We supply crop-protection machines to farm contractors, who lose days each season where tractors cannot enter: wet fields, terraces and tall crops.
We need a battery-powered spraying drone with folding arms that a crew can carry on a pickup.

1. It carries 50 kg (50 L) of liquid on each flight.
2. It weighs no more than 60 kg empty, with batteries, so that a small crew can lift it.
3. Its peak thrust is at least 1.5 times the full take-off weight, for gusts and braking.
4. It hovers for 6 minutes at full weight and lands with 20% charge left.
5. It runs on the packs our dealers already charge: 48 V, 20 Ah, 6.7 kg, 190 x 134 mm in plan and 291 mm high. Each has its own switch and fuse. Its plug overhangs one long side, with two blades 28 mm apart, 90 mm from the pack's centre. Each short side has two guide grooves, 64 mm apart, and a catch for a latch.
6. It delivers at least 20 L/min in all, metered, and does not drip when stopped. Droplet size is adjustable in flight from 80 to 350 microns.
7. Open, it measures no more than 3.3 m either way over the rotors. It folds by hand, without tools, to 1.2 x 1.2 m in plan. Blades may overhang that if they are more than 600 mm above the ground.
8. The spraying part comes off the flying part within 5 minutes, as other payloads will follow.
9. It can be filled from either side through openings at least 130 mm across.
10. It works in air up to 45 °C, among crop chemicals, and is washed daily with a water jet (IPX6).
11. It sees obstacles from 2 to 70 m ahead.
12. We plan 12,000 a year.

We assemble and machine in house. Regular suppliers cover metal casting, forging, sheet work, extrusion, plastics, rubber, composites, electronics and surface treatment.

**Design reasoning**

**What 50 kg of liquid asks of the rotors**

The mass budget is 46 kg empty. Adding up the pieces gives an estimate nearer 52.5 kg, so I size for that: 102.5 kg at take-off, or 1,006 N. The worst load on any arm is a rotor at full thrust, which I set at 440 N.

**Four large rotors**

Six rotors would survive a motor failure. In a 3.3 m square, though, six in a ring fit only at about 1.09 m diameter, which is 5.6 m² of disc. Four 1,397 mm propellers give 6.1 m², so they hover on less power and need two fewer arms, hinges and controllers. I take four, but losing one rotor then loses the craft. That hazard stays open: the flight computer must hold the craft inside a mapped field clear of people, and the buyer has yet to say whether that is enough.

The motors stand 1,516 mm apart across the craft and 1,452 mm along it. That leaves 55 mm between blade tips at the closest pair.

**Drive and propeller**

Each rotor lifts 251 N in a loaded hover. At 245 N the propeller takes 16 N m at 1,550 rpm, so the hover needs about 16.4 N m. The 136 x 27 mm outer-rotor motor is rated at 18 N m and gives 30 N m for seconds; 440 N takes 28 N m. Direct drive avoids a gearbox in the spray. Lift reaches the upper of two 6003 bearings through a spacer: 440 N against a static rating of about 3 kN.

The blades are moulded in PPS-GF40. They pivot to fold, and the hub rocks 5 degrees each way on a rubber cushion, which relieves the shaft of blade bending. Flutter is estimated at 2,850 rpm against 2,060 rpm at full thrust, still to be tested.

**Folding without hanging the lift on a latch**

An arm that folds upward puts the lift moment on its latch: 440 N x 0.559 m = 246 N m, or 5.3 kN across a 46 mm tube. With an upright pivot, the fork's cheeks carry that moment and the latch holds only what turns the arm about the pivot. Driving a rotor presses the arm into the fork; braking it pulls the arm out. Allowing 30 N m for that, 50 mm from the pivot, gives 600 N, so a buffer in the latch strap is screwed in to press with 600 N. Its polyurethane relaxes, so the extra squeeze that keeps 600 N has to be worked out. The lever's hook lies 28 degrees past centre, and a sprung catch keeps it shut.

The arms are eight-sided 6061-T6 tubes, 46 mm across flats. The inner tube has a 2 mm wall. Just outside its root plug it sees 440 N x 0.779 m / 3,470 mm³, about 100 MPa, against a yield near 240 MPa. Fatigue at the clamped root and the bolt holes still needs its own sum. The outer tube has a 1.6 mm wall. The front arms fold back 135 degrees, and the rear ones 124.6 degrees, outside them.

**A frame that yawing tries to twist**

Yawing loads one diagonal more than the other. Two die-cast crossbeams and two extruded channels, 82 mm high, form a ring round the packs. An open casting is weak in twist, so a 1.9 mm aluminium floor on ten M6 screws closes each crossbeam to a box. The craft must not fly without these floors.

**A tank wrapped round the packs**

In a loaded hover four rotors at 16.4 N m and 164 rad/s take 10.8 kW, or about 259 A at 48 V with losses. One pack would last 20 Ah / 259 A = 4.6 minutes even if run flat, so there are two, one behind the other. Standing them on top of the tank would raise the platform by 124 mm. They sink into a well in the tank instead, and the well drains through the keel.

The tank's two lobes reach out past the frame, each with its own filler. It holds 50 L with 7 L of air above. It is rotomoulded HDPE with a 2.5 mm wall, because blow moulding would thin the wall round a well 133 mm deep.

Tank, legs and pumps form one module under four toggle latches rated 1,500 N. At full thrust about 60 kg hangs on them at 1.75 g, or 260 N each. Frame twist adds an estimated 580 N.

**Metering and breaking up the liquid**

A diaphragm pump would need a flow meter and a shut-off valve as well. A peristaltic pump meters by its speed, pinches its hose shut when it stops, and wets only the hose. Two pumps at 17 mL a turn and 650 rpm give 22 L/min.

Pressure nozzles tie droplet size to flow. A spinning disc sets it by speed, so a 62 mm disc hangs on a folding rod under each rear motor. The disc motor's 0.08 N m can fling about 3 L/min at 16,000 rpm, or 11 L/min at about 4,300 rpm. Fine drops therefore come only at low flow.

**Current, leads and hoses**

At 0.122 N m/A the hover takes about 134 A a phase; the controllers are rated at 150 A. Each sits on its arm in a finned case under the downwash. Leads of 10 mm² run inside the tubes, cross the hinge in an open loop, and leave the folded tube through a rubber-lined notch. Spray hoses are tied along the rear arms. The motor leads have no fuse but the packs' own.

**Processes at 12,000 a year**

- Ribbed metal pieces are die-cast in A380 with drafted walls; close fits, such as bearing, magnet and pivot seats, are machined, and holes are drilled and tapped.
- Pieces of constant section are extruded, sawn and drilled.
- Covers, guides and pump parts are injection-moulded, with even walls and few side cores.
- Stators, magnet rings, packs, radar, antennas, toggle latches, valves and pump drives are bought.

**Assembly and service**

The module is built first. On the platform, the frame comes before the arms, nose and bus bars, and the floors go on once the leads are in. The platform is then latched down, one plug is joined, and propellers and packs go on last. A propeller comes off with four screws, and a pump hose is reached by removing the pump's lid.

**Against the brief**

1. Payload 50 kg: met for volume, 50 L with 7 L of air above. Hover torque isn't shown: 16.4 N m against the motor's rated 18 N m leaves under a tenth, on estimates. The windings' heat in 45 °C air must be calculated before release, and the torque measured.
2. Empty mass 60 kg: met on the 52.5 kg estimate, but over my own budget; to be weighed.
3. Thrust: 4 x 440 / 1,006 = 1.75 times the weight; met by calculation, to be tested.
4. Hover: 40 Ah x 0.8 / 259 A = 7.4 minutes; met by calculation, to be tested.
5. Packs: met. Two take 190 x 276 mm in a well of 204 x 290 mm; the socket's slots, 28 mm apart and 90 mm from the pack's centre, and the guide ribs, 64 mm apart, match theirs.
6. Flow: 22 L/min, met by calculation, to be tested. Droplet range and dripping: to be tested. Whether 80 microns must hold at 20 L/min, which needs stronger disc motors, is a question for the buyer.
7. Open size: met, 2,913 x 2,849 mm. Folded: met without the blades, 1,062 mm wide and about 940 mm long. The rear blades stand out to about 670 mm from the centreline, above 600 mm. The two front propellers share one level over the packs, so stowing all four with blades on is to be tested. Turned in together they cross, with 649 mm blades on motors 562 mm apart, so they are turned to the rear instead. From motors 190 mm behind the centre they reach 190 + 649 = 839 mm, which the brief allows at their height of 686 mm.
8. Changeover: four latches, one plug and two hose joints free the module, while the spray rods stay on the rear arms; to be timed.
9. Fillers: met, 147 mm inside the strainer's rim.
10. Washing and chemicals: to be tested. The controller board is estimated at 92 °C in 45 °C air, to be proved on a first unit.
11. Obstacles: met by the radar's rating, 1.5 to 80 m.
12. Volume: the processes suit it, but 12,000 a year isn't shown. Suppliers' cycle times, above all for the rotomoulded tank, and our own machining and assembly hours must be added up first.

Four more weak spots remain:

- At full yaw the crossbeams reach an estimated 110 MPa at a floor screw, above the 96 MPa I allow; the casting must be thickened there until it passes, at some cost in mass.
- The latch strap is overstressed at its buffer's thread by a hand sum; it needs a thicker section there, to be worked out. The model that follows has none of the changes asked for here yet; those to the crossbeams, straps, controllers and flight software hold up its release.
- The motors' 30 N m peak draws about 320 A from each pack through sockets rated 250 A, so it is for seconds only; the flight computer must time it and cut all four rotors back together, to 250 A from each pack.
- There is no wired stop: motors are disarmed by radio and isolated at the packs. Those stand among the blades, so the flight computer must disarm the motors if the radio fails on the ground, and the controllers must stop by themselves if its commands cease.

design.py (build123d, millimetres) builds the pieces and their assembly, and ends with product, the parts list, where each made piece names the folder of its shop programs. Part 1 of 5:

FILE: design.py
"""Folding-arm spraying quadcopter for 50 kg of liquid: a flight platform, latched onto a tank module with legs.

In the craft's own frame the nose points to -y and +x is its left; HEADING turns it to stand with the nose to +x.
The platform's pieces have z = 0 on the arms' axes, the module's on the floor.
An arm's pieces have x along the arm; "station" is the distance from where the tube leaves the frame.
"""

import math
from collections import defaultdict, namedtuple
from functools import cache

from build123d import *


# ---------------------------------------------------------------- sizes
UP, DOWN = (0, 0, 1), (0, 0, -1)
BOTH = (1, -1)
DRAFT, SHUT_OFF = 1, 3  # degrees, on moulded and die-cast walls, and where a mould's halves shut on each other
CORNER = 1.2  # radius in the inside corners of mouldings, about half their wall
PITCH = {3: 0.5, 4: 0.7, 5: 0.8, 6: 1, 8: 1.25}  # ISO metric coarse
GASKET_T, GASKET_GAP = 3, 2  # closed-cell foam, free and fitted
CLEAR = {3: 3.4, 4: 4.5, 5: 5.5, 6: 6.6, 8: 9}
Drilled = namedtuple("Drilled", "at along d depth kind", defaults=[""])  # kind: tap, blind tap, ream


def corners4(a, b):
    return [(a, b), (-a, b), (-a, -b), (a, -b)]


def polar(r, degrees):
    return r * math.cos(math.radians(degrees)), r * math.sin(math.radians(degrees))


# Skeleton
ARM_Z = 534  # arm axes above the floor
ROOT_X, ROOT_Y = 149, 215  # where an arm leaves the frame
SWEEP = 40  # arms, from the cross axis
HINGE_AT, MOTOR_AT = 236, 795  # stations
FOLD = {-1: 135, 1: 124.6}  # the front arms fold first, to their stops, and the rear ones into the front arms' clips

# Arm tubes: eight-sided
TUBE, TUBE_FLAT, TUBE_WALL, OUTER_WALL = 46, 22, 2, 1.6
INNER_FROM, INNER_TO = -50, 174
TAIL, OUTER_TO = 13, 840  # the outer tube reaches TAIL behind its pivot
SLEEVE_BOLTS = (134, 154)
BOND = 0.2  # a side, where an extruded tube is bonded or clamped: it holds 0.15 a side
ROOT_PLUG_TO, ROOT_PLUG_BORE, ROOT_PIN = 16, 36, -26

# Centre frame
BEAM_X, BEAM_Y, BEAM_H, BEAM_FLANGE, BEAM_WALL = 135, 146, 82, 32, 3
BEAM_TOP = BEAM_H / 2
DECK = 37.5  # crossbeam, above and below the arm axes
CROSS_FRONT, CAST_WALL = 206, 3.5
FLOOR_T, FLOOR_Z, FLOOR_LIP = 1.9, -34.5, 6  # a floor closes each crossbeam to a box, against the twist of yawing
FLOOR_WALL_SCREWS = [(x * a, y) for x in BOTH for a, y in ((68, BEAM_Y + 0.5), (84, BEAM_Y + 0.5), (72, CROSS_FRONT - 0.5))]  # class 10.9, drawn to 10 kN
FLOOR_WING_SCREWS, FLOOR_BOSS_D, FLOOR_BOSS_H = [(-49, t * 20) for t in BOTH], 12.6, 20  # two more under each arm's seat
WING_HALF, WING_FROM, WING_TO, ROOT_CAP_HALF, ROOT_CAP_T = 42.5, -62, 9, 37, 7.8
ROOT_SCREWS = [(s, t * 32) for s in (-36, -12, 3.5) for t in BOTH]  # class 10.9, drawn to 5 kN; full thrust asks 2.2 kN of the outer pair
HANDLE_BOSS = -40
BEAM_END = BEAM_Y - 1.5
BEAM_SCREWS = [(y, z) for y in (126, 137) for z in (-15, 15)]
BEAM_DOWELS, DOWEL_D = [(130, z * 27) for z in BOTH], 8  # they carry the arms' moment into the side beams
DOWEL_SLOT = 8.6  # the lower one stands in an upright slot, which takes up their distance and bears on its flanks
COAX_HOLE, LEAD_HOLE_D, LINK_HOLE_D, LINK_X, HUB_LEADS_Z = (133, 0), 25, 20, 106, 0
SOCKET_Y, SOCKET_SCREW_X, SOCKET_H, TERMINAL_X, TERMINAL_DROP = 161, 37, 20, 14, 16
BUS_LENGTH, BUS_WIDTH, BUS_T, BUS_END, BUS_ROOM = 15, 18, 3.04, 7.5, 19
PALM_T, BARREL_D, LUG_L, ANGLE_LUG_L, RING_T = 1.8, 7, 19, 11, 0.8  # M5 lugs for 10 mm2, straight and angled, and a ring terminal for 1.5 mm2
BUS_LUGS = {"tie": 44, "near": 0, "far": -44}  # the lugs on a stud, from the bar down: where each leads, and its angle
DUCT_Z, DUCT_LENGTH, DUCT_SCREW_Y, DUCT_RIB = -17, 210, 40, 13.5  # the screws' points end inside the rib
HANDLE_X, HANDLE_W, HANDLE_H, HANDLE_TOP, HANDLE_FOOT = 114, 28, 92, 126, 176
POST_X, POST_Y, POST_D, POST_H, POST_BASE_D = 164, 140, 34, 122, 48
POST_SCREWS, POST_TAB, POST_SKEW = [(-46, 0), (-58, 0)], 65, 36  # from the post's axis, on a tab that slants back to the beam
HASP_Y = 100
HASP_SCREWS = [(-14, 6), (14, 6), (0, 33)]  # along the beam, height
CATCH_RIVETS, RIVET_HOLE = [(-5, -63), (5, -71)], 4.1

# Batteries
PACK_W, PACK_L, PACK_Y, PACK_BOTTOM, PACK_TOP = 190, 134, 71, -203, 88
PLUS_BLADE = -1  # a pack's positive blade is the one at its own -x
GUIDE_X, GUIDE_W, GUIDE_TOP, GUIDE_RIB_Y = 95.5, 96, 44, 32
GUIDE_BOSSES = {0: (0, 0), **{e: (e * 25, 20) for e in BOTH}}  # two are screwed; the one behind the hasp only bears on the beam
BARB_Z, BARB, BARB_W, TONGUE_W, TONGUE_T, TONGUE_ROOT, TONGUE_TOP, TONGUE_OPEN = 46, 3.5, 20, 32, 2.4, 6, 66, 4.9  # a square hook to each side of a pack, freed by its thumb tab

# Nose
NOSE_SCREWS = [(x * 42, y) for x in BOTH for y in (182, 196)]
NOSE_FROM, NOSE_TO, NOSE_T = 174, 372, 3.5
BAY_Y, BAY_L, BAY_W, BAY_BOTTOM = 275, 128, 72, -6  # the boards' bay, above and below the nose deck
BOARD_T = 1.6
NOSE_BOARD = (56, 112)
FLIGHT_SCREWS, FLIGHT_BOARD_Z, FLIGHT_LID_H = corners4(22, 50), 45, 19
HUB_SCREWS, HUB_BOARD_Z = corners4(22, 36), 29
AIR_HOLE_D, MEMBRANE_D, MEMBRANE_T = 3, 12.7, 0.3  # the boards' room breathes through the hub cover, for the barometer
RADIO_STUB, RADIO_BOSS = (0, 10), 2  # the radio's own antenna, on the computer's lid
RADAR_SCREWS = [(x * 15, y) for x in BOTH for y in (349, 362)]
RADAR_Y, RADAR_Z, RADAR_D, RADAR_HALF = 418, 6, 88, 88
HOOD_SCREWS, HOOD_POST = [(x * a, y) for x in BOTH for a, y in ((41, 213), (26, 351))], 19
HOOD_ROWS = [(174, 52, 90), (210, 50, 92), (250, 48, 91), (305, 45, 87), (370, 43, 79)]  # distance ahead, half width, top
HOOD_WINGS, HOOD_WALL = [(174, 61, 86), (232, 63, 84)], 2.5  # the wings step out to each side at the rear
GRILLE_W, GRILLE_H, GRILLE_Z = 60, 19, 59

# Arm hinge, from its pivot; +y is the side to which the arm folds
FORK_FROM, FORK_TO, CHEEK = -114, 64, 30
PIVOT_D, BUSH_D = 10, 12
COLLAR_AT, LUG_T, LUG_Z = 50, 7, 38
STRAP_W, LEVER_W, LEVER_Y, PIN_D = 16, 24, 22, 5
LEVER_OPEN, STRAP_OPEN, STRAP_DRAW = 67.5, 108.5, -0.7  # the hook's nose draws the strap in by STRAP_DRAW as it passes its pin
STRAP_FACE, STRAP_BACK = 23.6, 34
BUFFER_D, BUFFER_T, BUFFER_SEAT, BUFFER_SQUEEZE = 13, 5, 27.8, 0.7  # the strap's buffer is screwed in until it presses with 600 N
FORK_BACK, CATCH_T, CATCH_FOOT, CATCH_W, CATCH_BARB, CATCH_OPEN = 28, 2.3, 3.6, 8, 2.6, 6  # the safety catch stands up through the lever's slot
CATCH_SCREWS, CATCH_ROOT, CATCH_Z, CATCH_TOP = (-5.5, 5.5), 13, 45, 52

# Motor controller, on top of the arm
ESC_AT, ESC_L, ESC_W, ESC_TOP = 619, 128, 60, 59
ESC_BOLTS, ESC_PORT, ESC_LEADS_AT, ESC_LEAD_D = (-34, 38), (29.5, 36), -82, 20
ESC_BOARD, ESC_TAB_W, ESC_BOARD_T, ESC_BOARD_Z = (152, 54), 49, 2.4, 26  # the board's ends, with the terminals, stand out of the case
ESC_CAP_T, ESC_CAP_L, PHASE_COVER_L, ESC_CAP_TOP, ESC_CAP_DRAFT = 3, 30, 32, 49, 0.6
BLOCK_X, BLOCK_PITCH, BLOCK_W, BLOCK_H, BLOCK_LEGS, BLOCK_HOLE = 70, 12.5, 10, 8, corners4(3, 3), 3  # screw terminals
SUPPLY_LEAD, PHASE_LEAD, CAN_LEAD, ATOMISER_LEAD, LEAD_GRIP = 6.5, 7, 3, 4, 0.3  # diameters; a seal's holes are smaller by LEAD_GRIP
CLIP_AT, CLIP_W, CLIP_REACH = 700, 16, 66
JAW_W, CLIP_BARB, JAW_OPEN = 20, 5.6, 8  # the clip lets go at about 35 N
HOSE_TIES, HOSE_OFF = (380, 520), 21.5  # the spray hose lies on a lower corner of the rear arm
LAMP_AT, LAMP_SIDE, LAMP_DROP = 113, 36, 40

# Motor, from the point where its axis crosses the arm's
MOUNT_FROM, MOUNT_TO, MOUNT_HALF, MOUNT_TOP, MOUNT_SLIT = -32, 47, 25.7, 29, 3.2
MOUNT_BOLTS, MOTOR_SCREWS, TIP_SCREWS = (-11, 11), corners4(22, 33), [(y * 20.5, 21) for y in BOTH]
TIP_W, TIP_H, TIP_DEPTH, TIP_WALL = 56, 82, 28, 2.2
STATOR_D, STATOR_BORE, STATOR_H, STATOR_Z, AIR_GAP = 136, 100, 27, 75, 0.6
SLOTS, MAGNETS = 36, 42
BELL_D, BELL_BORE, BELL_FROM, BELL_SEAM, BELL_TOP = 152, 147, 73, 106, 115
BASE_PARTING, HUB_FROM, HUB_TO = 68, 42, 104
SHAFT_D, SHAFT_HEAD, BEARING_D, BEARING_W, BEARING_Z = 17, 22, 35, 10, (47, 91)  # two 6003 bearings
WAVE_H = 1.7  # a wave washer, 3.8 high when free, preloads both bearings with 60 N
BEARING_SEAT, JOURNAL_D = BEARING_D + 0.02, SHAFT_D + 0.01  # the upper outer ring is bonded and the lower one slides; the inner rings are pressed on
PLATE_SCREWS = [(x * 25, 0) for x in BOTH]
COOLER_SCREWS, COOLER_Z = [polar(54, a) for a in (0, 120, 240)], 59

# Propeller
PROP_D, BLADE_PIVOT, BLADE_Z = 1397, 50, 152
BLADE_SWING = (-106, 108.8)  # backward and forward, until it meets the yoke
ROOT_D, ROOT_T, WASHER_T, CLAMP_T, CLAMP_W = 46, 12, 2, 4.76, 40
PIVOT_WASHER_D, PIVOT_WASHER_T = 28, 2.5  # the stack is 0.5 more than the pivot's shoulder: its nut sets the friction
YOKE_SCREWS, YOKE_T, YOKE_HALF, ROCKER_BOLT, ROCKER_W = corners4(26, 27), 5, 30, 13, 42.5
TEETER, TEETER_STOP = 5, 33  # degrees each way, until the clamp meets a post of the yoke that far from the axis
# From the pivot; leading and trailing edge, pitch angle, thickness, camber; slimness, from 0 for a plate to 1 for an aerofoil.
# The full inner sections give 30 N m/rad in twist, and put flutter at 2850 rpm.
BLADE_ROWS = [(6, 21, -21, 0, 5.6, 0, 0.25), (34, 21, -22, 2, 5.6, 0, 0.25), (70, 25, -37, 13, 5.9, 2, 0.3), (120, 31, -61, 18.5, 6.1, 5, 0.45),
              (180, 33, -67, 18.5, 6.1, 6, 0.55), (280, 30, -58, 15.5, 6, 5.5, 0.7), (400, 25, -46, 12.5, 5.6, 4.4, 1), (520, 19, -35, 10.5, 4.2, 3.2, 1),
              (600, 13, -28, 9.5, 3, 2.4, 1), (PROP_D / 2 - BLADE_PIVOT, 3, -22, 9, 2.2, 1.4, 1)]
BLADE_CONE = 2.5  # degrees, so that the spin relieves the neck
THRUST = 440  # N a rotor, at 28 N m and 2060 rpm; a loaded hover takes 245 N and 16 N m at 1550 rpm

# Spray rod, from its knuckle; it hangs along -z
KNUCKLE_Z, KNUCKLE_D, KNUCKLE_W, EAR_T, STOP_R = -60, 36, 30, 4, 22
ROD_D, ROD_WALL, ROD_FROM, ROD_TO, ROD_BOLTS = 22.225, 1.5, 24, 246, (44, 230)
CUP_FROM, CUP_TO, CUP_D, FEED_T = 218, 314, 40, 4
FEED_GASKET_T, FEED_GAP = 1.5, 1.2  # rubber, free and fitted
SPINNER_D, SPINNER_L, SPINDLE_D, SPINDLE_FLAT = 34, 44, 6, 2.5
CUP_SCREWS, VALVE_R, VALVE_THREAD, CUP_FLANGE_T = [polar(25, a) for a in (30, 150, 270)], 33, 8, 5
DISC_D, DISC_Z = 62, 333

# Module frame and legs
RAIL, RAIL_WALL, RAIL_Y, CROSS_RAIL_W = 38.1, 2, 208, 25.4
RAIL_X, RAIL_TOP = BEAM_X - RAIL / 2, ARM_Z - BEAM_TOP
RAIL_BOTTOM = RAIL_TOP - RAIL
LEG_Y, LEG_SPLAY, LEG_RAKE = 186, 16, 16.5  # splay: sideways; rake: fore and aft, in the splayed plane
LEG_D, LEG_WALL, LEG_FROM, LEG_TO = 28.575, 1.6, 14, 446  # along the leg, from the rail
STUB_D, STUB_WALL, STUB_L = 34.925, 3, 80
STUB_BOLT, BRACE_AT, FOOT_BOLT = 70, 272, 415
BRACE_D, BRACE_WALL, TEE_SEAT, TEE_SPIGOT = 19.05, 1.5, 26, 24
FOOT_D, TOE, HEEL = 35, 78, 24
LEG_SEAT = LEG_D + 0.2
ANKLE_AT = (RAIL_BOTTOM - FOOT_D / 2) / (polar(1, LEG_SPLAY)[0] * polar(1, LEG_RAKE)[0])

# Tank
TANK_WALL, TANK_EDGE = 2.5, 16
LOBE_X, LOBE_R, LOBE_TOP, LOBE_TIP_BOTTOM, KEEL = 368, 128, 402, 266, 155
TANK_PARTING, TANK_SHOULDER = 290, 222
# At the top, the parting and the keel: the lobes' radius, front wall, bow, the bow's half width, rear wall, stern
TANK_ROWS = [(LOBE_R - 2, LOBE_R + 6, LOBE_R), (163, 196, 162), (262, 296, 212), (101, 133, 112), (163, 182, 164), (188, 196, 180)]
WELL_W, WELL_L, WELL_FLOOR = 204, 290, 322
DRAIN_D, DRAIN_DRAFT = 24, 5  # the well drains and breathes through a cone moulded down to the keel
PIP_D, PIP_Z = 20, 368  # a pip on each lobe's end
NECK_D, NECK_H, MOUTH_D = 176, 24, 150
RAMPS, RAMP_ENDS, RAMP_DEPTH, RAMP_TOP, RAMP_SEAT, CAP_TURN = (0, 90, 180, 270), (26, -17), 3, 19, 15, 45  # moulded bayonets, shut by an eighth of a turn
CAP_D, CAP_H, VENT_D = 200, 25, 68
SUMP_Y, SUMP_D, SUMP_MOUTH, SUMP_HOLE, OUTLET_X, OUTLET_Y, OUTLET_T = 120, 70, 50, 56, 13, -8, 3.5
TANK_BOLT_Y, INSERT_D, INSERT_L = 60, 10, 14
TANK_BOLT_HOLE, TANK_WASHER, TANK_ACCESS = 10, (17, 6.4, 3), 20  # each screw floats 2 mm every way, for the moulding's shrinkage
LOCATOR_Y, LOCATOR_D, LOCATOR_SPIGOT, LOCATOR_SLOT = 25, 16, 12, 21  # one boss stands in a hole of the platform, the other in a cross slot
SENSOR_Y, SENSOR_D = -167, 25

# Pumps and payload hub
BAR, BAR_Y, PUMP_X, PUMP_Y, PUMP_RISE, BRACKET_T = 19.05, 208, 94, 53, 46, 3  # PUMP_Y and PUMP_RISE from the bar's top
BRACKET_BOLTS = (-12, -28)
TRACK_R, HOSE_D, HOSE_BORE, PUMP_H, PUMP_LEG = 42, 16, 11, 38, 42  # 17 mL a turn
ROLLER_D, ROLLER_L, ROLLER_R, ROLLER_PIN, SPIDER_T, SPIDER_Z = 22, 24, 27, 6, 1.9, 6.5  # the rollers squeeze the hose's two walls from 5 to 4.3
GEAR_SCREWS, LID_SCREWS = [polar(17.5, a) for a in (45, 135, 225, 315)], [(34.5, 34.5), (-34.5, 34.5), (-14, -48.5), (14, -48.5)]
ROLLER_BEARING_D, ROLLER_BEARING_W = 15, 5  # two sealed 696 bearings in each roller
PUMP_SHAFT, PUMP_FLAT = 10, 4
HUB_BOX, HUB_BOX_Z, PAYLOAD_BOARD, PAYLOAD_SCREWS, PAYLOAD_BOARD_Z = (116, 86, 26), 457, (106, 56), corners4(46, 21), 12
HUB_BOX_SCREWS = [(x * 28, 17) for x in BOTH]

# Openings for leads (x, y, diameter), plugs and pads, on their boards; the hub board hangs upside down
NOSE_BOARD_WAY = (0, 46, 14)
HUB_SUPPLY_PLUG, HUB_FLIGHT_PLUG, HUB_PAYLOAD_PLUG, HUB_RADAR_PLUG = (0, 32), (0, 19), (-8, -14), (14, -14)
HUB_MOTOR_PLUGS = {(x, y): (-x * 16, 10 - 12 * y) for x in BOTH for y in BOTH}
HUB_LAMP_PLUGS = {x: (-x * 16, 9) for x in BOTH}
FLIGHT_HUB_PLUG, FLIGHT_COAX, RADIO_COAX = (0, 30), {x: (x * 14, 33) for x in BOTH}, (6, -37)
ESC_SUPPLY_PADS, ESC_PHASE_PADS = [(-BLOCK_X, y * BLOCK_PITCH / 2) for y in BOTH], [(BLOCK_X, y * BLOCK_PITCH) for y in (-1, 0, 1)]
ESC_CAN_PLUG, ESC_ATOMISER_PLUG, ESC_LAMP = (-70, -17.5), (70, 21), (-73.5, 18)
PAYLOAD_PLUG_Y, PUMP_PLUG_X, SENSOR_PLUG_X = -14, 28, -14
PUMP_PLUG_PEGS = [(x * PUMP_PLUG_X + e * 2.35, PAYLOAD_PLUG_Y - 0.4) for x in BOTH for e in BOTH]  # Micro-Fit 3.0 header, four ways


# ---------------------------------------------------------------- features
CUT, KEEP = Mode.SUBTRACT, Mode.INTERSECT
END, SIDE = Plane.YZ, Plane.XZ  # END: (y, z), along +x; SIDE: (x, z), along -y


def outline(corners):
    """A closed wire through corners (u, v) or (u, v, radius)."""
    points, runs = [Vector(c[0], c[1]) for c in corners], []
    for k, corner in enumerate(corners):
        here, radius = points[k], corner[2] if len(corner) > 2 else 0
        if radius <= 0:
            runs.append([here])
            continue
        back, on = (points[k - 1] - here).normalized(), (points[(k + 1) % len(points)] - here).normalized()
        half = math.acos(back.dot(on)) / 2
        reach = radius / math.tan(half)
        runs.append([here + back * reach, here + (back + on).normalized() * (radius / math.sin(half) - radius), here + on * reach])
    edges = []
    for run, following in zip(runs, runs[1:] + runs[:1]):
        if len(run) == 3:
            edges.append(Edge.make_three_point_arc(*run))
        if (following[0] - run[-1]).length > 1e-6:
            edges.append(Edge.make_line(run[-1], following[0]))
    return Wire(edges)


def sketch(corners, plane=Plane.XY, at=0):
    return plane.offset(at) * Face(outline(corners))


def inset(corners, by):
    """The same outline, every side moved in by that much."""
    points = [Vector(c[0], c[1]) for c in corners]
    hand = math.copysign(1, sum(a.cross(b).Z for a, b in zip(points, points[1:] + points[:1])))
    moved = []
    for k, corner in enumerate(corners):
        a, b = (points[k] - points[k - 1]).normalized(), (points[(k + 1) % len(points)] - points[k]).normalized()
        point = points[k] + Vector(-a.Y - b.Y, a.X + b.X) * (hand * by / (1 + a.dot(b)))
        radius = corner[2] if len(corner) > 2 else 0
        moved.append((point.X, point.Y, radius and max(radius - by * math.copysign(1, hand * a.cross(b).Z), 0.3)))
    return moved


def rect(u0, u1, v0, v1, radius=0):
    return [(u0, v0, radius), (u1, v0, radius), (u1, v1, radius), (u0, v1, radius)]


def centred(width, height, radius=0, at=(0, 0)):
    return rect(at[0] - width / 2, at[0] + width / 2, at[1] - height / 2, at[1] + height / 2, radius)


def strip(a, b, width):
    """The outline of a rib from a to b."""
    a, b = Vector(a), Vector(b)
    across = (b - a).normalized().rotate(Axis.Z, 90) * (width / 2)
    return [(p.X, p.Y) for p in (a - across, b - across, b + across, a + across)]


def mirrored(half):
    """A whole outline from its half at +u."""
    return half + [(-c[0], *c[1:]) for c in reversed(half) if c[0]]


def octagon(grow=0):
    """The arm tube's section, grown by that much all round."""
    a, f = TUBE / 2, TUBE_FLAT / 2
    return inset(mirrored([(f, -a, 3), (a, -f, 3), (a, f, 3), (f, a, 3)]), -grow)


def lean(length, draft=DRAFT):
    return abs(length) * math.tan(math.radians(draft))


def pad(corners, start, end, draft=0, plane=Plane.XY, mode=Mode.ADD):
    """Extrudes an outline from start to end; with draft it narrows on the way."""
    if draft:
        loft([sketch(corners, plane, start), sketch(inset(corners, lean(end - start, draft)), plane, end)], ruled=True, mode=mode)
    else:
        extrude(sketch(corners, plane, start), amount=end - start, dir=plane.z_dir, mode=mode)


def ridge(corners, half, draft=DRAFT, plane=Plane.XY, mode=Mode.ADD):
    """Extrudes an outline to both sides of a parting plane, with draft."""
    small = inset(corners, lean(half, draft))
    loft([sketch(small, plane, -half), sketch(corners, plane), sketch(small, plane, half)], ruled=True, mode=mode)


def turned(profile, at=(0, 0), plane=Plane.XY, mode=Mode.ADD):
    """Revolves a profile of (radius, height) corners about the plane's normal."""
    origin = plane.from_local_coords((*at, 0))
    revolve(sketch(profile, Plane(origin, x_dir=plane.x_dir, z_dir=-plane.y_dir)), Axis(origin, plane.z_dir), mode=mode)


def peg(places, d, start, end, draft=0, plane=Plane.XY, mode=Mode.ADD):
    """Round bosses, or cored holes, of diameter d at start."""
    for at in places:
        turned([(0, start), (d / 2, start), (d / 2 - lean(end - start, draft), end), (0, end)], at, plane, mode)


CENTRE = [(0, 0)]


def sharp_edges(part, least=15):
    """The edges at which two faces meet at more than that angle."""
    normals = defaultdict(list)
    for face in part.faces():
        for edge in face.edges():
            normals[edge].append(face.normal_at(edge.position_at(0.5)))
    return ShapeList(edge for edge, pair in normals.items() if len(pair) == 2 and pair[0].get_angle(pair[1]) > least)


def inside_corners(part):
    """The sharp edges that lie in a hollow."""
    corners, solid = ShapeList(), part.solid()
    faces = [(face, set(face.edges())) for face in part.faces()]
    for edge in sharp_edges(part, 45):
        a, b = (face.normal_at(edge @ 0.5) for face, rim in faces if edge in rim)
        if solid.is_inside(edge @ 0.5 + (a - b) * 0.05):
            corners.append(edge)
    return corners


def drill(holes):
    """Drilled holes. A thread is plain at its major diameter; under a blind one the drill goes three pitches on."""
    tools = []
    for hole in holes:
        r, profile = hole.d / 2, [(0, hole.depth)]
        if hole.kind == "blind tap":
            core, deep = r - PITCH[hole.d] / 2, hole.depth + 3 * PITCH[hole.d]
            profile = [(core, hole.depth), (core, deep), (0, deep + 0.6 * core)]
        section = sketch([(0, -0.5), (r, -0.5), (r, hole.depth), *profile], SIDE)
        tools.append(Plane(hole.at, z_dir=hole.along) * Solid.revolve(section, 360, Axis.Z))
    add(tools, mode=CUT)


def core_leads(holes):
    """Tapered leads that a die's pins leave for tapped holes."""
    for hole in holes:
        peg(CENTRE, hole.d - PITCH[hole.d] - 0.2, 0, hole.depth + 2, 2.5, Plane(hole.at, z_dir=hole.along), CUT)


def across(places, half, d, kind=""):
    """Holes along y, right through a piece that is 2 x half wide, at (x, z). Slender ones are drilled from both sides."""
    sides, depth = (BOTH, half + 0.5) if half > 4.5 * d else ((1,), 2 * half + 1)
    return [Drilled((x, y * half, z), (0, -y, 0), d, depth, kind) for x, z in places for y in sides]


def downward(places, top, d, depth, kind=""):
    return [Drilled((x, y, top), DOWN, d, depth, kind) for x, y in places]


def upward(places, bottom, d, depth, kind=""):
    return [Drilled((x, y, bottom), UP, d, depth, kind) for x, y in places]


def endwise(places, face, d, depth, kind=""):
    """Holes along -x, into the face at that x, at (y, z)."""
    return [Drilled((face, y, z), (-1, 0, 0), d, depth, kind) for y, z in places]


def ahead(places):
    return [(x, -y) for x, y in places]


def flatted(d, flat, start, end, mode=Mode.ADD, draft=0):
    """A round shaft or hole with one flat, that far from its axis; with draft it widens toward its end."""
    sections = []
    for z, more in ((start, 0), (end, lean(end - start, draft))):
        r, x = d / 2 + more, flat + more
        ends = [(x, y * math.sqrt(r * r - x * x), z) for y in BOTH]
        sections.append(Face(Wire([Edge.make_three_point_arc(ends[0], (-r, 0, z), ends[1]), Edge.make_line(ends[1], ends[0])])))
    if draft:
        loft(sections, ruled=True, mode=mode)
    else:
        extrude(sections[0], amount=end - start, dir=UP, mode=mode)


# ---------------------------------------------------------------- centre frame
# Pieces that are machined after casting or moulding give that first shape with raw=True.
WINGS = [Plane((x * ROOT_X, ROOT_Y, 0), x_dir=(x * polar(1, SWEEP)[0], polar(1, SWEEP)[1], 0), z_dir=UP) for x in BOTH]
WEB = BEAM_X - BEAM_WALL  # inner face of a side beam
GUIDE_SCREWS = {e: [(e * PACK_Y + y, z) for y, z in (GUIDE_BOSSES[0], GUIDE_BOSSES[-e])] for e in BOTH}
CROSSBEAM_PLAN = mirrored([(WEB - 1, BEAM_Y), (WEB - 1, 155.5), (88.5, CROSS_FRONT, 8)])
FLOOR_PLAN = mirrored([(92, BEAM_Y - FLOOR_LIP, 4), (98, BEAM_Y, 4), (119, BEAM_Y, 4), (136, 167, 6), (98, CROSS_FRONT + FLOOR_LIP, 6), (64, CROSS_FRONT + FLOOR_LIP, 6),
                       (55, CROSS_FRONT - FLOOR_LIP, 8)])  # water runs out along the front wall
FLOOR_SEAT, SEAT_RAMP = inset(FLOOR_PLAN, -0.4), 30  # the seat's sloping ends lead the floor in
FLOOR_SCREWS = FLOOR_WALL_SCREWS + [tuple(wing.from_local_coords(at))[:2] for wing in WINGS for at in FLOOR_WING_SCREWS]
TUBE_SEAT = mirrored([(TUBE_FLAT / 2, -TUBE / 2, 3), (TUBE / 2, -TUBE_FLAT / 2, 3), (TUBE / 2 + 0.6, 1)])
CROSSBEAM_ROOM = mirrored([(WEB - 8, BEAM_Y + CAST_WALL, 1), (WEB - 8, 158.4, 8), (87, CROSS_FRONT - CAST_WALL, 40)])
WING_ROOM = [(s, t, r) for t, s, r in mirrored([(24, -52, 4), (WING_HALF - 4.4, -57.5, 2), (WING_HALF - 4.4, WING_TO - CAST_WALL, 3)])]
LEAD_HOLES = [*[Drilled(tuple(wing.from_local_coords((-52.7, 0, 0))), tuple(-wing.x_dir), LEAD_HOLE_D, 6) for wing in WINGS],  # to the arms
              *[Drilled((x * LINK_X, BEAM_Y + 0.3, DUCT_Z), (0, 1, 0), LINK_HOLE_D, 5) for x in BOTH],  # to the ducts
              Drilled((0, CROSS_FRONT - 0.7, HUB_LEADS_Z), (0, -1, 0), LEAD_HOLE_D, 6)]  # to the nose, or the payload
CROSSBEAM_HOLES = [
    *[Drilled((x * WEB, y, z), (-x, 0, 0), 5, 8, "tap") for x in BOTH for y, z in BEAM_SCREWS],
    *[Drilled((x * WEB, y, z), (-x, 0, 0), DOWEL_D - 0.02, 9, "ream") for x in BOTH for y, z in BEAM_DOWELS],
    *[Drilled((x * WEB, *COAX_HOLE), (-x, 0, 0), 6, 8) for x in BOTH],
    *[Drilled(tuple(wing.from_local_coords((s, t, -0.5))), DOWN, 5, 13, "blind tap") for wing in WINGS for s, t in ROOT_SCREWS],
    *[Drilled(tuple(wing.from_local_coords((ROOT_PIN, 0, -TUBE / 2))), DOWN, DOWEL_D + 0.1, 5) for wing in WINGS],
    *LEAD_HOLES,
    *downward(NOSE_SCREWS, DECK, 5, 12, "blind tap"),
    *upward(FLOOR_SCREWS, FLOOR_Z, 6, 12, "blind tap"),
    *downward([(x * SOCKET_SCREW_X, SOCKET_Y) for x in BOTH], DECK, 3, 7, "blind tap"),
]


def wing_end(wing):
    return Plane(wing.origin, x_dir=wing.y_dir, z_dir=wing.x_dir)


@cache
def make_crossbeam(raw=False):
    with BuildPart() as beam:
        for wing in WINGS:  # a seat for each arm
            with BuildPart():  # its cheeks rise to the deck, and carry the arm's moment over the beam's whole height
                pad(rect(WING_FROM, WING_TO, -WING_HALF, WING_HALF, 3), -DECK, DECK, DRAFT, wing)
                pad([(-70, -40), (20, -40), (20, -0.5), (2, -0.5, 12), (-52, DECK + 1), (-70, DECK + 1)], -50, 50, plane=Plane(wing.origin, x_dir=wing.x_dir, z_dir=-wing.y_dir), mode=KEEP)
                pad(centred(112, 2 * ROOT_CAP_HALF + 0.6), -0.5, DECK + 1, -DRAFT, wing, CUT)
            pad(TUBE_SEAT, -60, 10, plane=wing_end(wing), mode=CUT)
        pad(CROSSBEAM_PLAN, -DECK, DECK, DRAFT)
        for at in FLOOR_WALL_SCREWS:  # bosses, whose round tops lead a pack past them
            r, top = FLOOR_BOSS_D / 2, FLOOR_Z + FLOOR_BOSS_H
            turned([(0, FLOOR_Z), (r, FLOOR_Z), (r - lean(FLOOR_BOSS_H), top, 4), (0, top)], at)
        for x in BOTH:  # tabs, flat outside, for the side beams
            loft([sketch(rect(x * (WEB - 7), x * WEB, 119, 150), at=-DECK), sketch(rect(x * (WEB - 5.8), x * WEB, 120.5, 148.5), at=DECK)], ruled=True)
        for wing in WINGS:
            with BuildPart(mode=CUT):  # the room under a seat, less its bosses
                pad(WING_ROOM, -DECK, -4.5, 1.2, wing)
                pad(inset(TUBE_SEAT, -4), -60, 10, plane=wing_end(wing), mode=CUT)
                for s, t in ROOT_SCREWS:
                    pad(centred(10.5, 17, 2, (s, t)), -4, -19.5, 2, wing, CUT)
                peg(FLOOR_WING_SCREWS, FLOOR_BOSS_D, -DECK, -4, -DRAFT, wing, CUT)
        with BuildPart(mode=CUT):  # the room under the deck, less its ribs and bosses
            pad(CROSSBEAM_ROOM, -DECK, DECK - CAST_WALL, 1.2)
            for x in BOTH:
                for a, b in (((52, 147), (92, 204)), ((52, 205), (104, 147))):
                    pad(strip((x * a[0], a[1]), (x * b[0], b[1]), 3.4), DECK, 18, 1.5, mode=CUT)
            for x, y in NOSE_SCREWS[::2]:
                pad(rect(x - 4.8, x + 4.8, y - 5, CROSS_FRONT + 4, 4), DECK, DECK - 18, 2, mode=CUT)
            peg([(x * SOCKET_SCREW_X, SOCKET_Y) for x in BOTH], 7.5, DECK, DECK - 12, 2, mode=CUT)
            peg(FLOOR_WALL_SCREWS, FLOOR_BOSS_D, -DECK, DECK, -DRAFT, mode=CUT)
        pad(FLOOR_SEAT, FLOOR_Z, -DECK, -SEAT_RAMP, mode=CUT)
        pad(centred(53, 17, 3, (0, SOCKET_Y)), DECK - CAST_WALL - 1, DECK + 1, 3, mode=CUT)
        if raw:
            core_leads(hole._replace(depth=10) for hole in CROSSBEAM_HOLES if hole.kind == "blind tap" and hole.d >= 5)
        else:
            drill(CROSSBEAM_HOLES)
    return beam.part


FLOOR_HOLES = downward(FLOOR_SCREWS, FLOOR_T, CLEAR[6], 3)


@cache
def make_crossbeam_floor():
    with BuildPart() as floor:
        pad(FLOOR_PLAN, 0, FLOOR_T)
        drill(FLOOR_HOLES)
    return floor.part


ROOT_CAP_HOLES = downward(ROOT_SCREWS, ROOT_CAP_T, CLEAR[5], ROOT_CAP_T + 1) + downward([(HANDLE_BOSS, 0)], BEAM_TOP, 5, 10, "blind tap")


@cache
def make_root_cap(raw=False):
    saddle = [(y, -z, r) for y, z, r in inset(TUBE_SEAT, 0)]
    with BuildPart() as cap:
        pad(inset(saddle, -4), -60, 10, plane=END)
        pad(rect(-60, 10, -50, 50), 0, ROOT_CAP_T)
        with BuildPart():  # four ribs across and one along
            for start, end, half in ((INNER_FROM - 1, INNER_FROM + 4.5, 45), (-22, -16.6, 45), (-7.4, -1.1, 45), (4, WING_TO + 1, 27)):
                pad(rect(start, end, -half, half), 0, BEAM_TOP, DRAFT)
            pad(rect(-60, 10, -2.5, 2.5), 24, BEAM_TOP, 2)
            pad(mirrored([(ROOT_CAP_HALF + 2, 0), (ROOT_CAP_HALF + 2, 15), (23, BEAM_TOP, 8)]), -70, 20, plane=END, mode=KEEP)
        peg([(HANDLE_BOSS, 0)], 11.2, 24, BEAM_TOP, 2)
        pad(rect(INNER_FROM, WING_TO, -ROOT_CAP_HALF, ROOT_CAP_HALF, 3), 0.5, BEAM_TOP + 1, DRAFT, mode=KEEP)
        pad(saddle, -60, 10, plane=END, mode=CUT)
        if raw:
            core_leads(ROOT_CAP_HOLES[-1:])
        else:
            drill(ROOT_CAP_HOLES)
    return cap.part


LIP = BEAM_X - BEAM_FLANGE
SIDE_BEAM_SECTION = [(LIP, -BEAM_TOP, 0.5), (BEAM_X, -BEAM_TOP, 2), (BEAM_X, BEAM_TOP, 2), (LIP, BEAM_TOP, 0.5), (LIP, BEAM_TOP - BEAM_WALL, 0.5),
                     (WEB, BEAM_TOP - BEAM_WALL, 0.5), (WEB, BEAM_WALL - BEAM_TOP, 0.5), (LIP, BEAM_WALL - BEAM_TOP, 0.5)]
CLINCH = {4: (5.4, 7.9), 5: (6.4, 8.7)}  # self-clinching nuts: hole, body
HASP_NUTS = [(e * HASP_Y + y, z) for e in BOTH for y, z in HASP_SCREWS]
POST_NUTS = {e: [(POST_X + x, e * (POST_Y + y)) for x, y in (polar(r, POST_SKEW) for r, _ in POST_SCREWS)] for e in BOTH}
DOWEL_HOLES, DOWEL_SLOTS = ([(e * y, z) for e in BOTH] for y, z in BEAM_DOWELS)
SIDE_BEAM_HOLES = [
    *endwise([(e * y, z) for e in BOTH for y, z in BEAM_SCREWS], BEAM_X, CLEAR[5], 4),
    *endwise([(e * COAX_HOLE[0], COAX_HOLE[1]) for e in BOTH], BEAM_X, 6, 4),
    *endwise(HASP_NUTS, BEAM_X, CLINCH[5][0], 4),
    *endwise([*GUIDE_SCREWS[1], *GUIDE_SCREWS[-1]] + [(e * DUCT_SCREW_Y, DUCT_Z) for e in BOTH], BEAM_X, CLEAR[4], 4),
    *downward([at for e in BOTH for at in POST_NUTS[e]], BEAM_TOP, CLINCH[4][0], 4),
    *upward([(RAIL_X, LOCATOR_Y)], -BEAM_TOP, LOCATOR_D, 4),
]


@cache
def make_side_beam():
    with BuildPart() as beam:
        pad(SIDE_BEAM_SECTION, -BEAM_END, BEAM_END, plane=SIDE)
        with BuildSketch(Plane.XY.offset(-BEAM_TOP)), Locations((RAIL_X, -LOCATOR_Y)):
            SlotOverall(LOCATOR_SLOT, LOCATOR_D)
        extrude(amount=BEAM_WALL, mode=CUT)
        with BuildSketch(END.offset(WEB)), Locations(*DOWEL_SLOTS):
            SlotOverall(DOWEL_SLOT, DOWEL_D, rotation=90)
        extrude(amount=BEAM_WALL, mode=CUT)
        drill(SIDE_BEAM_HOLES + endwise(DOWEL_HOLES, BEAM_X, DOWEL_D, 4, "ream"))
    return beam.part


DUCT_SECTION = [(x, DUCT_Z + z, 0.6) for z, x in mirrored([(11, WEB), (11, 104), (6, 104), (6, 106), (9, 106), (9, WEB - 2), (4, WEB - 2), (4, WEB - DUCT_RIB)])]
DUCT_HOLES = endwise([(e * DUCT_SCREW_Y, DUCT_Z) for e in BOTH], WEB, 3.4, DUCT_RIB + 1)


@cache
def make_wiring_duct():
    with BuildPart() as duct:
        pad(DUCT_SECTION, -DUCT_LENGTH / 2, DUCT_LENGTH / 2, plane=SIDE)
        drill(DUCT_HOLES)
    return duct.part


@cache
def make_battery_guide():
    bosses, half, back = list(GUIDE_BOSSES.values()), TONGUE_W / 2, GUIDE_X + 3
    with BuildPart() as guide:  # two slits free the latch tongue
        pad(mirrored([(GUIDE_W / 2, -39, 4), (GUIDE_W / 2, GUIDE_TOP, 4), (half + 2.4, GUIDE_TOP, 1), (half + 2.4, TONGUE_ROOT, 1), (half, TONGUE_ROOT, 1), (half, TONGUE_TOP, 2)]),
            GUIDE_X, back, DRAFT, END)
        pad([(back, TONGUE_ROOT - 1), (GUIDE_X + TONGUE_T, TONGUE_ROOT), (GUIDE_X + TONGUE_T, TONGUE_TOP), (back, TONGUE_TOP)], -half, half, plane=SIDE, mode=CUT)
        pad(centred(TONGUE_W - 6, 2.4, 1, (0, TONGUE_TOP - 2)), GUIDE_X + TONGUE_T, back + 3, 2, END)  # thumb tab
        with BuildPart():  # the hook: square below, with a lead-in above
            pad(rect(-BARB_W / 2, BARB_W / 2, BARB_Z + 0.3, BARB_Z + 12), GUIDE_X, GUIDE_X - BARB, DRAFT, END)
            pad([(GUIDE_X, BARB_Z), (GUIDE_X, BARB_Z + 10), (GUIDE_X - BARB, BARB_Z + 2), (GUIDE_X - BARB, BARB_Z)], -half, half, plane=SIDE, mode=KEEP)
        for y in BOTH:  # ribs that run in the pack's grooves
            pad(centred(4, 76, 1.5, (y * GUIDE_RIB_Y, 2)), GUIDE_X, GUIDE_X - 4, 2, END)
        peg(bosses, 9.6, GUIDE_X + 2, WEB, 0.6, END)
        peg(bosses, 4.6, GUIDE_X - 1, WEB - 14, 0.6, END, CUT)
        peg(bosses, 3.4, WEB, WEB - 15, 0.5, END, CUT)
    return guide.part


BUS_OUTLINE = rect(-BUS_WIDTH / 2, BUS_WIDTH / 2, -BUS_END, BUS_LENGTH + BUS_END, 4)
BUS_HOLES = downward(CENTRE, BUS_T, CLEAR[5], 4) + downward([(0, BUS_LENGTH)], BUS_T, 5, 4)


@cache
def make_bus_bar():
    with BuildPart() as bar:
        pad(BUS_OUTLINE, 0, BUS_T)
        drill(BUS_HOLES)
    return bar.part


BUS_PLAN = mirrored([(34, -9.7, 3), (34, 32, 3)])
BUS_SCREWS, TERMINALS = [(0, -1), (0, 24)], [(x * TERMINAL_X, 0) for x in BOTH]


@cache
def make_bus_holder():  # keyed on both terminals, it keeps the bars from turning and walls the poles off; z = 0 on the bars' backs
    with BuildPart() as holder:
        pad(BUS_PLAN, 0, 3, DRAFT)
        for wall in (rect(-31, 31, -9.6, -7.8), rect(-19, 19, 29.9, 31.9), rect(-1.2, 1.2, -9, 31)):
            pad(wall, 0, -BUS_ROOM, 0.6)
        for x, side in corners4(TERMINAL_X, BUS_WIDTH / 2 + 1.2):  # kerbs
            pad(rect(x + side - 1, x + side + 1, -8.5, BUS_LENGTH + BUS_END), 0, 0.3 - BUS_T, DRAFT)
        peg(BUS_SCREWS, 6.4, 0, -BUS_ROOM, 0.6)
        peg(BUS_SCREWS, 2.3, -BUS_ROOM, -7, 0.5, mode=CUT)
        peg(BUS_SCREWS, 3.4, 3, -5, DRAFT, mode=CUT)
        peg(TERMINALS, 13.3, 3, 0, DRAFT, mode=CUT)
    return holder.part


@cache
def make_bus_cover():
    with BuildPart() as cover:
        pad(BUS_PLAN, 0, -2, 2)
        for x in BOTH:  # splash walls, up to the leads
            pad(rect(x * 31.8, x * 33.6, -7, 29), 0, 3.5, DRAFT)
        peg(BUS_SCREWS, 3.2, -2, 0, mode=CUT)
    return cover.part


HANDLE_SCREW = WINGS[0].from_local_coords((HANDLE_BOSS, 0, 0)) - Vector(HANDLE_X, 0, 0)
HANDLE_WINDOW = mirrored([(HANDLE_FOOT - 20, -20), (HANDLE_TOP - 16, HANDLE_H - 26, 14)])
HANDLE_SCREWS = [(HANDLE_SCREW.X, e * HANDLE_SCREW.Y) for e in BOTH]


@cache
def handle_body(wall=0):
    """The handle's arch, filled in; with wall, the room inside it."""
    with BuildPart() as arch:
        pad(inset(mirrored([(HANDLE_FOOT + 10.5, -20), (HANDLE_TOP, HANDLE_H, 26)]), wall), -20, 20, plane=END)
        pad(centred(HANDLE_W + 1 - 2 * wall, 500), -10, HANDLE_H + 1, DRAFT, mode=KEEP)
        fillet([e for e in arch.edges() if e.center().Z > 0 and abs(e.center().X) > 5], 10 - wall)
    return arch.part


@cache
def make_handle():
    with BuildPart() as handle:
        add(handle_body())
        for e in BOTH:
            pad(rect(-14.8, 14.8, e * 148, e * 200, 6), 0, 4, DRAFT)
        with BuildPart(mode=CUT):
            add(handle_body(3))
            for y in range(-100, 101, 40):
                pad(centred(40, 2.4, at=(0, y)), HANDLE_H, HANDLE_H - 22, 0.6, mode=CUT)
        pad(HANDLE_WINDOW, -30, 30, plane=END, mode=CUT)
        pad(centred(60, 500), 0, -30, mode=CUT)
        peg(HANDLE_SCREWS, 5.7, 4, 0, DRAFT, mode=CUT)
        peg([(0, e * 80) for e in BOTH], 6, HANDLE_H, HANDLE_H - 1, 10, mode=CUT)  # dimples
    return handle.part


@cache
def make_antenna_base():
    r, spigot = POST_BASE_D / 2, POST_D / 2 - 2.1
    skirt, tab = [(0, -26), (r - 0.1, -26)], [(-POST_TAB, -9, 6), (-12, -19), (-12, 19), (-POST_TAB, 9, 6)]
    with BuildPart() as base:
        turned([*skirt, (r + 0.4, 0), (r + 0.2, 6, 3), (spigot, 6, 1), (spigot - 0.15, 16, 0.6), (0, 16)])
        pad(tab, 0, 4, DRAFT)
        for y in BOTH:  # ribs against a knock on the post
            pad(strip((-58, y * 8), (-10, y * 17.4), 3.4), 1, 13, DRAFT)
        roots = inside_corners(base.part).filter_by_position(Axis.Z, 3, 5).filter_by_position(Axis.Y, -12, 12)  # of the ribs on the tab
        fillet([edge for edge in roots if edge.length > r], 1.5)
        with BuildPart():  # a cove under the tab
            turned([*skirt, (r + 0.4, 0, 1.5), (r + 4, 0), (r + 4, 1), (0, 1)])
            pad(inset(tab, 0.5), 1, -3, DRAFT, mode=KEEP)
        turned([(0, -26), (r - 2, -26), (r - 2.5, 3.5, 1), (spigot - 2.3, 3.5), (spigot - 2.5, 13.5, CORNER), (4.1, 13.5), (4, 16), (0, 16)], mode=CUT)
        peg(POST_SCREWS, 4.6, 4, 0, DRAFT, mode=CUT)
    return base.part


@cache
def make_antenna_radome():
    r = POST_D / 2
    with BuildPart() as radome:
        turned([(r - 2, 0, 1), (r, 0), (r - 1.8, POST_H, 5), (0, POST_H), (0, POST_H - 2), (r - 3.8, POST_H - 2, 3)])
    return radome.part


# ---------------------------------------------------------------- nose
NOSE_TOP = DECK + NOSE_T
BAY_PLAN = centred(BAY_W, BAY_L, 8)
BAY = [(x, y - BAY_Y, r) for x, y, r in BAY_PLAN]
# Glands for the lamps' and the radar's leads, square to the wall's draft
SIDE_WAY_Z, BAY_WALL = 9, 3
SIDE_WAYS = {name: Drilled((x * (BAY_W / 2 - lean(DECK - SIDE_WAY_Z)), -y, SIDE_WAY_Z), (-x * polar(1, DRAFT)[0], 0, polar(1, DRAFT)[1]), 12.2, 5)
             for name, x, y in (("left", 1, 258), ("right", -1, 258), ("radar", -1, 281))}
HARNESS_WAY, HARNESS_WALL = mirrored([(14, BAY_BOTTOM), (13, 8, 4)]), BAY_Y - BAY_L / 2 + lean(DECK)  # a notch in the bay's rear wall
HARNESS = {"payload": (0, 3, 6), **{("supply", x): (x * 6, 3, 3) for x in BOTH}, **{("coax", x): (x * 10, 2, 1.2) for x in BOTH},
           **{(x, y): (x * (5 - 2.5 * y), -2.8, CAN_LEAD) for x in BOTH for y in BOTH}}  # the leads in it: x, z, diameter
NOSE_FRAME_HOLES = [
    *SIDE_WAYS.values(),
    *downward(ahead(NOSE_SCREWS), NOSE_TOP, CLEAR[5], 5), *downward(ahead(RADAR_SCREWS), NOSE_TOP, CLEAR[4], 5),
    *downward(ahead(HOOD_SCREWS), NOSE_TOP + HOOD_POST, 3.8, HOOD_POST + 5),
    *downward([(x, y - BAY_Y) for x, y in FLIGHT_SCREWS], FLIGHT_BOARD_Z, 3, 9, "tap"),
    *upward([(x, y - BAY_Y) for x, y in HUB_SCREWS], HUB_BOARD_Z, 3, 7, "blind tap"),
]

@cache
def make_nose_frame(raw=False):
    with BuildPart() as frame:
        pad(mirrored([(43, -NOSE_TO, 6), (54, -226, 20), (54, -NOSE_FROM, 6)]), DECK, NOSE_TOP, 2)
        with BuildPart():  # two ribs stiffen the deck where it leaves the crossbeam
            for x in BOTH:
                pad(centred(3.2, 120, at=(x * 35.4, -220)), NOSE_TOP, NOSE_TOP + 20, DRAFT)
                pad(centred(5.6, 7.2, at=(x * 38, -HOOD_SCREWS[0][1])), NOSE_TOP, NOSE_TOP + 20, DRAFT)
            pad([(-NOSE_FROM - 2, NOSE_TOP), (-196, NOSE_TOP + 16, 8), (-218, NOSE_TOP + 16, 8), (-256, NOSE_TOP)], -50, 50, plane=END, mode=KEEP)
        pad(BAY, DECK, BAY_BOTTOM, DRAFT)
        pad(inset(BAY, BAY_WALL), BAY_BOTTOM, DECK, DRAFT, mode=CUT)
        pad(HARNESS_WAY, HARNESS_WALL - 2, HARNESS_WALL + 6, plane=SIDE, mode=CUT)
        peg([(x, y - BAY_Y) for x, y in FLIGHT_SCREWS], 7, NOSE_TOP, FLIGHT_BOARD_Z, 3)
        peg(ahead(HOOD_SCREWS), 8.4, NOSE_TOP, NOSE_TOP + HOOD_POST, 1.5)
        peg([(x, y - BAY_Y) for x, y in HUB_SCREWS], 7.4, DECK, HUB_BOARD_Z, 3)
        pad(centred(24, 14, 3, (0, NOSE_BOARD_WAY[1] - BAY_Y)), DECK - 1, NOSE_TOP + 1, 3, mode=CUT)  # leads to the flight computer
        if not raw:
            drill(NOSE_FRAME_HOLES)
    return frame.part


FLIGHT_LID_HOLES = downward(FLIGHT_SCREWS, FLIGHT_LID_H, CLEAR[3], 16) + downward([RADIO_STUB], FLIGHT_LID_H + RADIO_BOSS, 6, 5, "tap")


def gasket(corners, thick, holes=(), windows=()):
    with BuildPart() as sheet:
        pad(corners, 0, thick)
        for window in windows:
            pad(window, 0, thick, mode=CUT)
        if holes:
            drill(holes)
    return sheet.part


FLIGHT_LID_PLAN = centred(BAY_W - 9, BAY_L - 4, 7)
FLIGHT_GASKET_PLAN, FLIGHT_GASKET_WINDOW = inset(FLIGHT_LID_PLAN, -1.5), inset(FLIGHT_LID_PLAN, 3.5)


@cache
def make_computer_gasket():  # stuck on the deck; with the hub's gasket it shuts both boards into one room
    return gasket(FLIGHT_GASKET_PLAN, GASKET_T, windows=[FLIGHT_GASKET_WINDOW])


HUB_GASKET_PLAN, HUB_GASKET_WINDOW = inset(BAY_PLAN, -0.5), inset(BAY_PLAN, BAY_WALL + 1.5)


@cache
def make_hub_gasket():
    return gasket(HUB_GASKET_PLAN, GASKET_T, windows=[HUB_GASKET_WINDOW])


@cache
def make_harness_seal():  # bonded into the notch, tight on each lead; y = 0 on the wall
    with BuildPart() as seal:
        pad(mirrored([(16.5, BAY_BOTTOM), (15.5, 10.5, 6)]), 0, -1.5, 0, SIDE)
        pad(HARNESS_WAY, 0, 3, 0, SIDE)
        for x, z, d in HARNESS.values():
            peg([(x, z)], max(d - LEAD_GRIP, 1), -1.5, 3, 0, SIDE, CUT)
    return seal.part


@cache
def make_computer_lid(raw=False):
    with BuildPart() as lid:
        pad(FLIGHT_LID_PLAN, GASKET_GAP, FLIGHT_LID_H, 1.5)
        pad(inset(FLIGHT_LID_PLAN, 2), GASKET_GAP, FLIGHT_LID_H - 2.5, 2.5, mode=CUT)
        for x in range(-27, 28, 6):  # cooling fins
            pad(centred(2.4, 112 if abs(x) < 16 else 86, at=(x, 0)), FLIGHT_LID_H, FLIGHT_LID_H + 8, 2.5)
        pad(centred(14, 16, at=RADIO_STUB), FLIGHT_LID_H + 8, FLIGHT_LID_H, 2.5, mode=CUT)
        peg([RADIO_STUB], 11, FLIGHT_LID_H, FLIGHT_LID_H + RADIO_BOSS, 3)
        peg(FLIGHT_SCREWS, 7.6, FLIGHT_LID_H - 2, FLIGHT_BOARD_Z + BOARD_T - NOSE_TOP, 3)
        if not raw:
            drill(FLIGHT_LID_HOLES)
    return lid.part


HUB_COVER_Z = BAY_BOTTOM - GASKET_GAP
HUB_POST = HUB_BOARD_Z - BOARD_T - HUB_COVER_Z


@cache
def make_hub_cover():
    with BuildPart() as cover:
        pad(HUB_GASKET_PLAN, 0, -2, 3)
        pad(inset(HUB_GASKET_WINDOW, 0.2), 0, 5, DRAFT)  # a rim stiffens it and places the gasket
        pad(inset(HUB_GASKET_WINDOW, 2), 5, 0, DRAFT, mode=CUT)
        peg(HUB_SCREWS, 8, 0, HUB_POST, 0.6)
        fillet(inside_corners(cover.part), 1)
        peg(HUB_SCREWS, 4, -2, HUB_POST, 0.5, mode=CUT)
        peg(CENTRE, AIR_HOLE_D, -2, 0, SHUT_OFF, mode=CUT)
    return cover.part


@cache
def hood_body(wall=0):
    """The hood, filled in; with wall, the room inside it, open at the rear and below."""
    with BuildPart() as body:
        for rows in (HOOD_ROWS, HOOD_WINGS):
            front = rows[-1][0] - 2
            with BuildPart() as shell:
                loft([sketch(inset(mirrored([(half + 2, NOSE_TOP - 10), (half - 9, top - 3, 11), (0, top, 150)]), wall), SIDE, y) for y, half, top in rows])
                slope = 3 if rows is HOOD_WINGS else 0.4 * wall
                pad([(0.8 * wall - front, 20), (0.8 * wall + slope - front, 100), (-400, 100), (-400, 20)], -100, 100, plane=END, mode=CUT)
                if wall:
                    fillet(shell.faces().sort_by(Axis.Y)[0].edges().sort_by(Axis.Z)[1:], CORNER)
        if not wall:
            fillet(inside_corners(body.part), CORNER)
    return body.part


HOOD_FRONT = HOOD_ROWS[-1][0] - 2
GRILLE_PLANE = Plane((0, -HOOD_FRONT, GRILLE_Z), x_dir=(1, 0, 0), z_dir=(0, -1, 0))
# Seen from the side: a wing at the rear, and an arch that lets air out over the computer's fins.
HOOD_SIDE_CUT = [(-380, NOSE_TOP), (-338, NOSE_TOP, 8), (-322, 54, 8), (-224, 62, 4), (-222, NOSE_TOP, 3), (-196, NOSE_TOP, 3), (-179, 78, 10), (-177.3, 86, 10), (-177, 100), (-140, 100), (-140, 20), (-380, 20)]


@cache
def make_hood():
    with BuildPart() as hood:
        add(hood_body())
        with BuildPart(mode=CUT):
            add(hood_body(HOOD_WALL))
            for at in ahead(HOOD_SCREWS):
                turned([(1.42, NOSE_TOP + HOOD_POST), (3.6, NOSE_TOP + HOOD_POST), (4.1, 100), (1, 100)], at, mode=CUT)
        pad(HOOD_SIDE_CUT, -80, 80, plane=END, mode=CUT)
        pad(centred(GRILLE_W + 8, GRILLE_H + 8, 9), 0, 2.5, 10, GRILLE_PLANE)  # a frame round the grille
        pad(centred(GRILLE_W + 4, GRILLE_H + 4, 7.5), 2.5, 0, 5, GRILLE_PLANE, CUT)
        pad(centred(GRILLE_W + 0.6, GRILLE_H + 0.6, 6), 2, -4, DRAFT, GRILLE_PLANE, CUT)
    return hood.part


@cache
def make_grille():
    with BuildPart() as grille:
        pad(centred(GRILLE_W + 2.4, GRILLE_H + 3, 7), 0.1, 1.3, 3)  # its ends leave room for the gate's scar
        pad(centred(GRILLE_W + 0.3, GRILLE_H + 0.3, 6), 0.1, -2, DRAFT)
        for x in range(-24, 25, 6):
            pad(centred(3.2, GRILLE_H - 6, 1.2, (x, 0)), -2.5, 2, DRAFT, mode=CUT)
    return grille.part


def circuit_board(size, holes, notch=None):
    with BuildPart() as board:
        pad(centred(*size), 0, BOARD_T)
        peg(holes, 3.2, 0, BOARD_T, mode=CUT)
        if notch:
            peg([notch[:2]], notch[2], 0, BOARD_T, mode=CUT)
    return board.part


@cache
def make_flight_board():
    return circuit_board(NOSE_BOARD, FLIGHT_SCREWS, NOSE_BOARD_WAY)


@cache
def make_hub_board():
    return circuit_board(NOSE_BOARD, HUB_SCREWS, NOSE_BOARD_WAY)


ESC_BOARD_OUTLINE = mirrored([(x / 2, e * y / 2, r) for e in (-1, 1)
                              for x, y, r in [(ESC_L, ESC_BOARD[1], 0), (ESC_L, ESC_TAB_W, 0.6), (ESC_BOARD[0], ESC_TAB_W, 0)][::-e]])


@cache
def make_controller_board():
    with BuildPart() as board:
        pad(ESC_BOARD_OUTLINE, 0, ESC_BOARD_T)
        peg([(x + u, y + v) for x, y in ESC_SUPPLY_PADS + ESC_PHASE_PADS for u, v in BLOCK_LEGS], BLOCK_HOLE, 0, ESC_BOARD_T, mode=CUT)
    return board.part


@cache
def make_payload_board():
    with BuildPart() as board:
        add(circuit_board(PAYLOAD_BOARD, PAYLOAD_SCREWS))
        peg(PUMP_PLUG_PEGS, 3, 0, BOARD_T, mode=CUT)
    return board.part


# ---------------------------------------------------------------- arms and hinges
INNER_TUBE_HOLES = [*downward([(s, 0) for s in SLEEVE_BOLTS], TUBE / 2, 5.1, TUBE + 1), *across([(LAMP_AT, 0)], TUBE / 2, CLEAR[4]),
                    *upward([(ROOT_PIN, 0)], -TUBE / 2, DOWEL_D, TUBE_WALL + 1)]


@cache
def make_inner_tube():
    with BuildPart() as tube:
        pad(octagon(), INNER_FROM, INNER_TO, plane=END)
        pad(octagon(-TUBE_WALL), INNER_FROM, INNER_TO, plane=END, mode=CUT)
        drill(INNER_TUBE_HOLES)
    return tube.part


ROOT_PLUG_SECTION = octagon(-TUBE_WALL - BOND)
ROOT_PLUG_HOLES = upward([(ROOT_PIN, 0)], TUBE_WALL + BOND - TUBE / 2, DOWEL_D - 0.02, 5, "ream")


@cache
def make_root_plug():  # bonded into the inner tube, it bears the root clamp's squeeze and holds the pin that keeps the arm in
    with BuildPart() as plug:
        pad(ROOT_PLUG_SECTION, INNER_FROM, ROOT_PLUG_TO, plane=END)
        peg(CENTRE, ROOT_PLUG_BORE, INNER_FROM, ROOT_PLUG_TO, 0, END, CUT)
        drill(ROOT_PLUG_HOLES)
    return plug.part


NOTCH_W, NOTCH_TO, NOTCH_R, TRIM_T = 22, 38, 7, 0.8  # the leads leave the outer tube here when it is folded
NOTCH = rect(-30, NOTCH_TO, -NOTCH_W / 2, NOTCH_W / 2, NOTCH_R)
OUTER_TUBE_HOLES = [
    *downward(CENTRE, TUBE / 2, BUSH_D, TUBE + 1, "ream"),
    *downward([(ESC_AT + ESC_LEADS_AT - HINGE_AT, 0)], TUBE / 2, ESC_LEAD_D, TUBE + 1),  # right through, for both hands; the lower hole is plugged
    *across([(s - HINGE_AT, 0) for s in (*(ESC_AT + x for x in ESC_BOLTS), CLIP_AT)], TUBE / 2, CLEAR[4]),
    *across([(MOTOR_AT + x - HINGE_AT, 0) for x in MOUNT_BOLTS], TUBE / 2, 5.1),
]


@cache
def make_outer_tube():
    with BuildPart() as tube:
        pad(octagon(), -TAIL, OUTER_TO - HINGE_AT, plane=END)
        pad(octagon(-OUTER_WALL), -TAIL, OUTER_TO - HINGE_AT, plane=END, mode=CUT)
        pad(NOTCH, -18, -30, plane=SIDE, mode=CUT)
        drill(OUTER_TUBE_HOLES)
    return tube.part


@cache
def make_edge_trim():  # a rubber channel, as it lies round the notch
    with BuildPart() as trim:
        pad(octagon(TRIM_T), -TAIL, NOTCH_TO + 5, plane=END)
        pad(octagon(-OUTER_WALL - TRIM_T), -TAIL, NOTCH_TO + 5, plane=END, mode=CUT)
        pad(inset(NOTCH, -2.5), -14, -30, plane=SIDE, mode=KEEP)
        pad(inset(NOTCH, TRIM_T), -14, -30, plane=SIDE, mode=CUT)
        add(make_outer_tube(), mode=CUT)
    return trim.part


PLUG_HALF, PLUG_TO = TUBE / 2 - OUTER_WALL - BOND, 32
PLUG_SECTION = mirrored([(10.25, -PLUG_HALF, 1.5), (14.65, -16.8, 1), (8.5, -14, 2), (8.5, 14, 2), (14.65, 16.8, 1), (10.25, PLUG_HALF, 1.5)])
PLUG_HOLES = downward(CENTRE, PLUG_HALF, BUSH_D, 2 * PLUG_HALF + 1, "ream")


@cache
def make_pivot_block():  # bonded into the outer tube, it spreads the pivot's load
    with BuildPart() as block:
        pad(PLUG_SECTION, -TAIL, PLUG_TO, plane=END)
        drill(PLUG_HOLES)
    return block.part
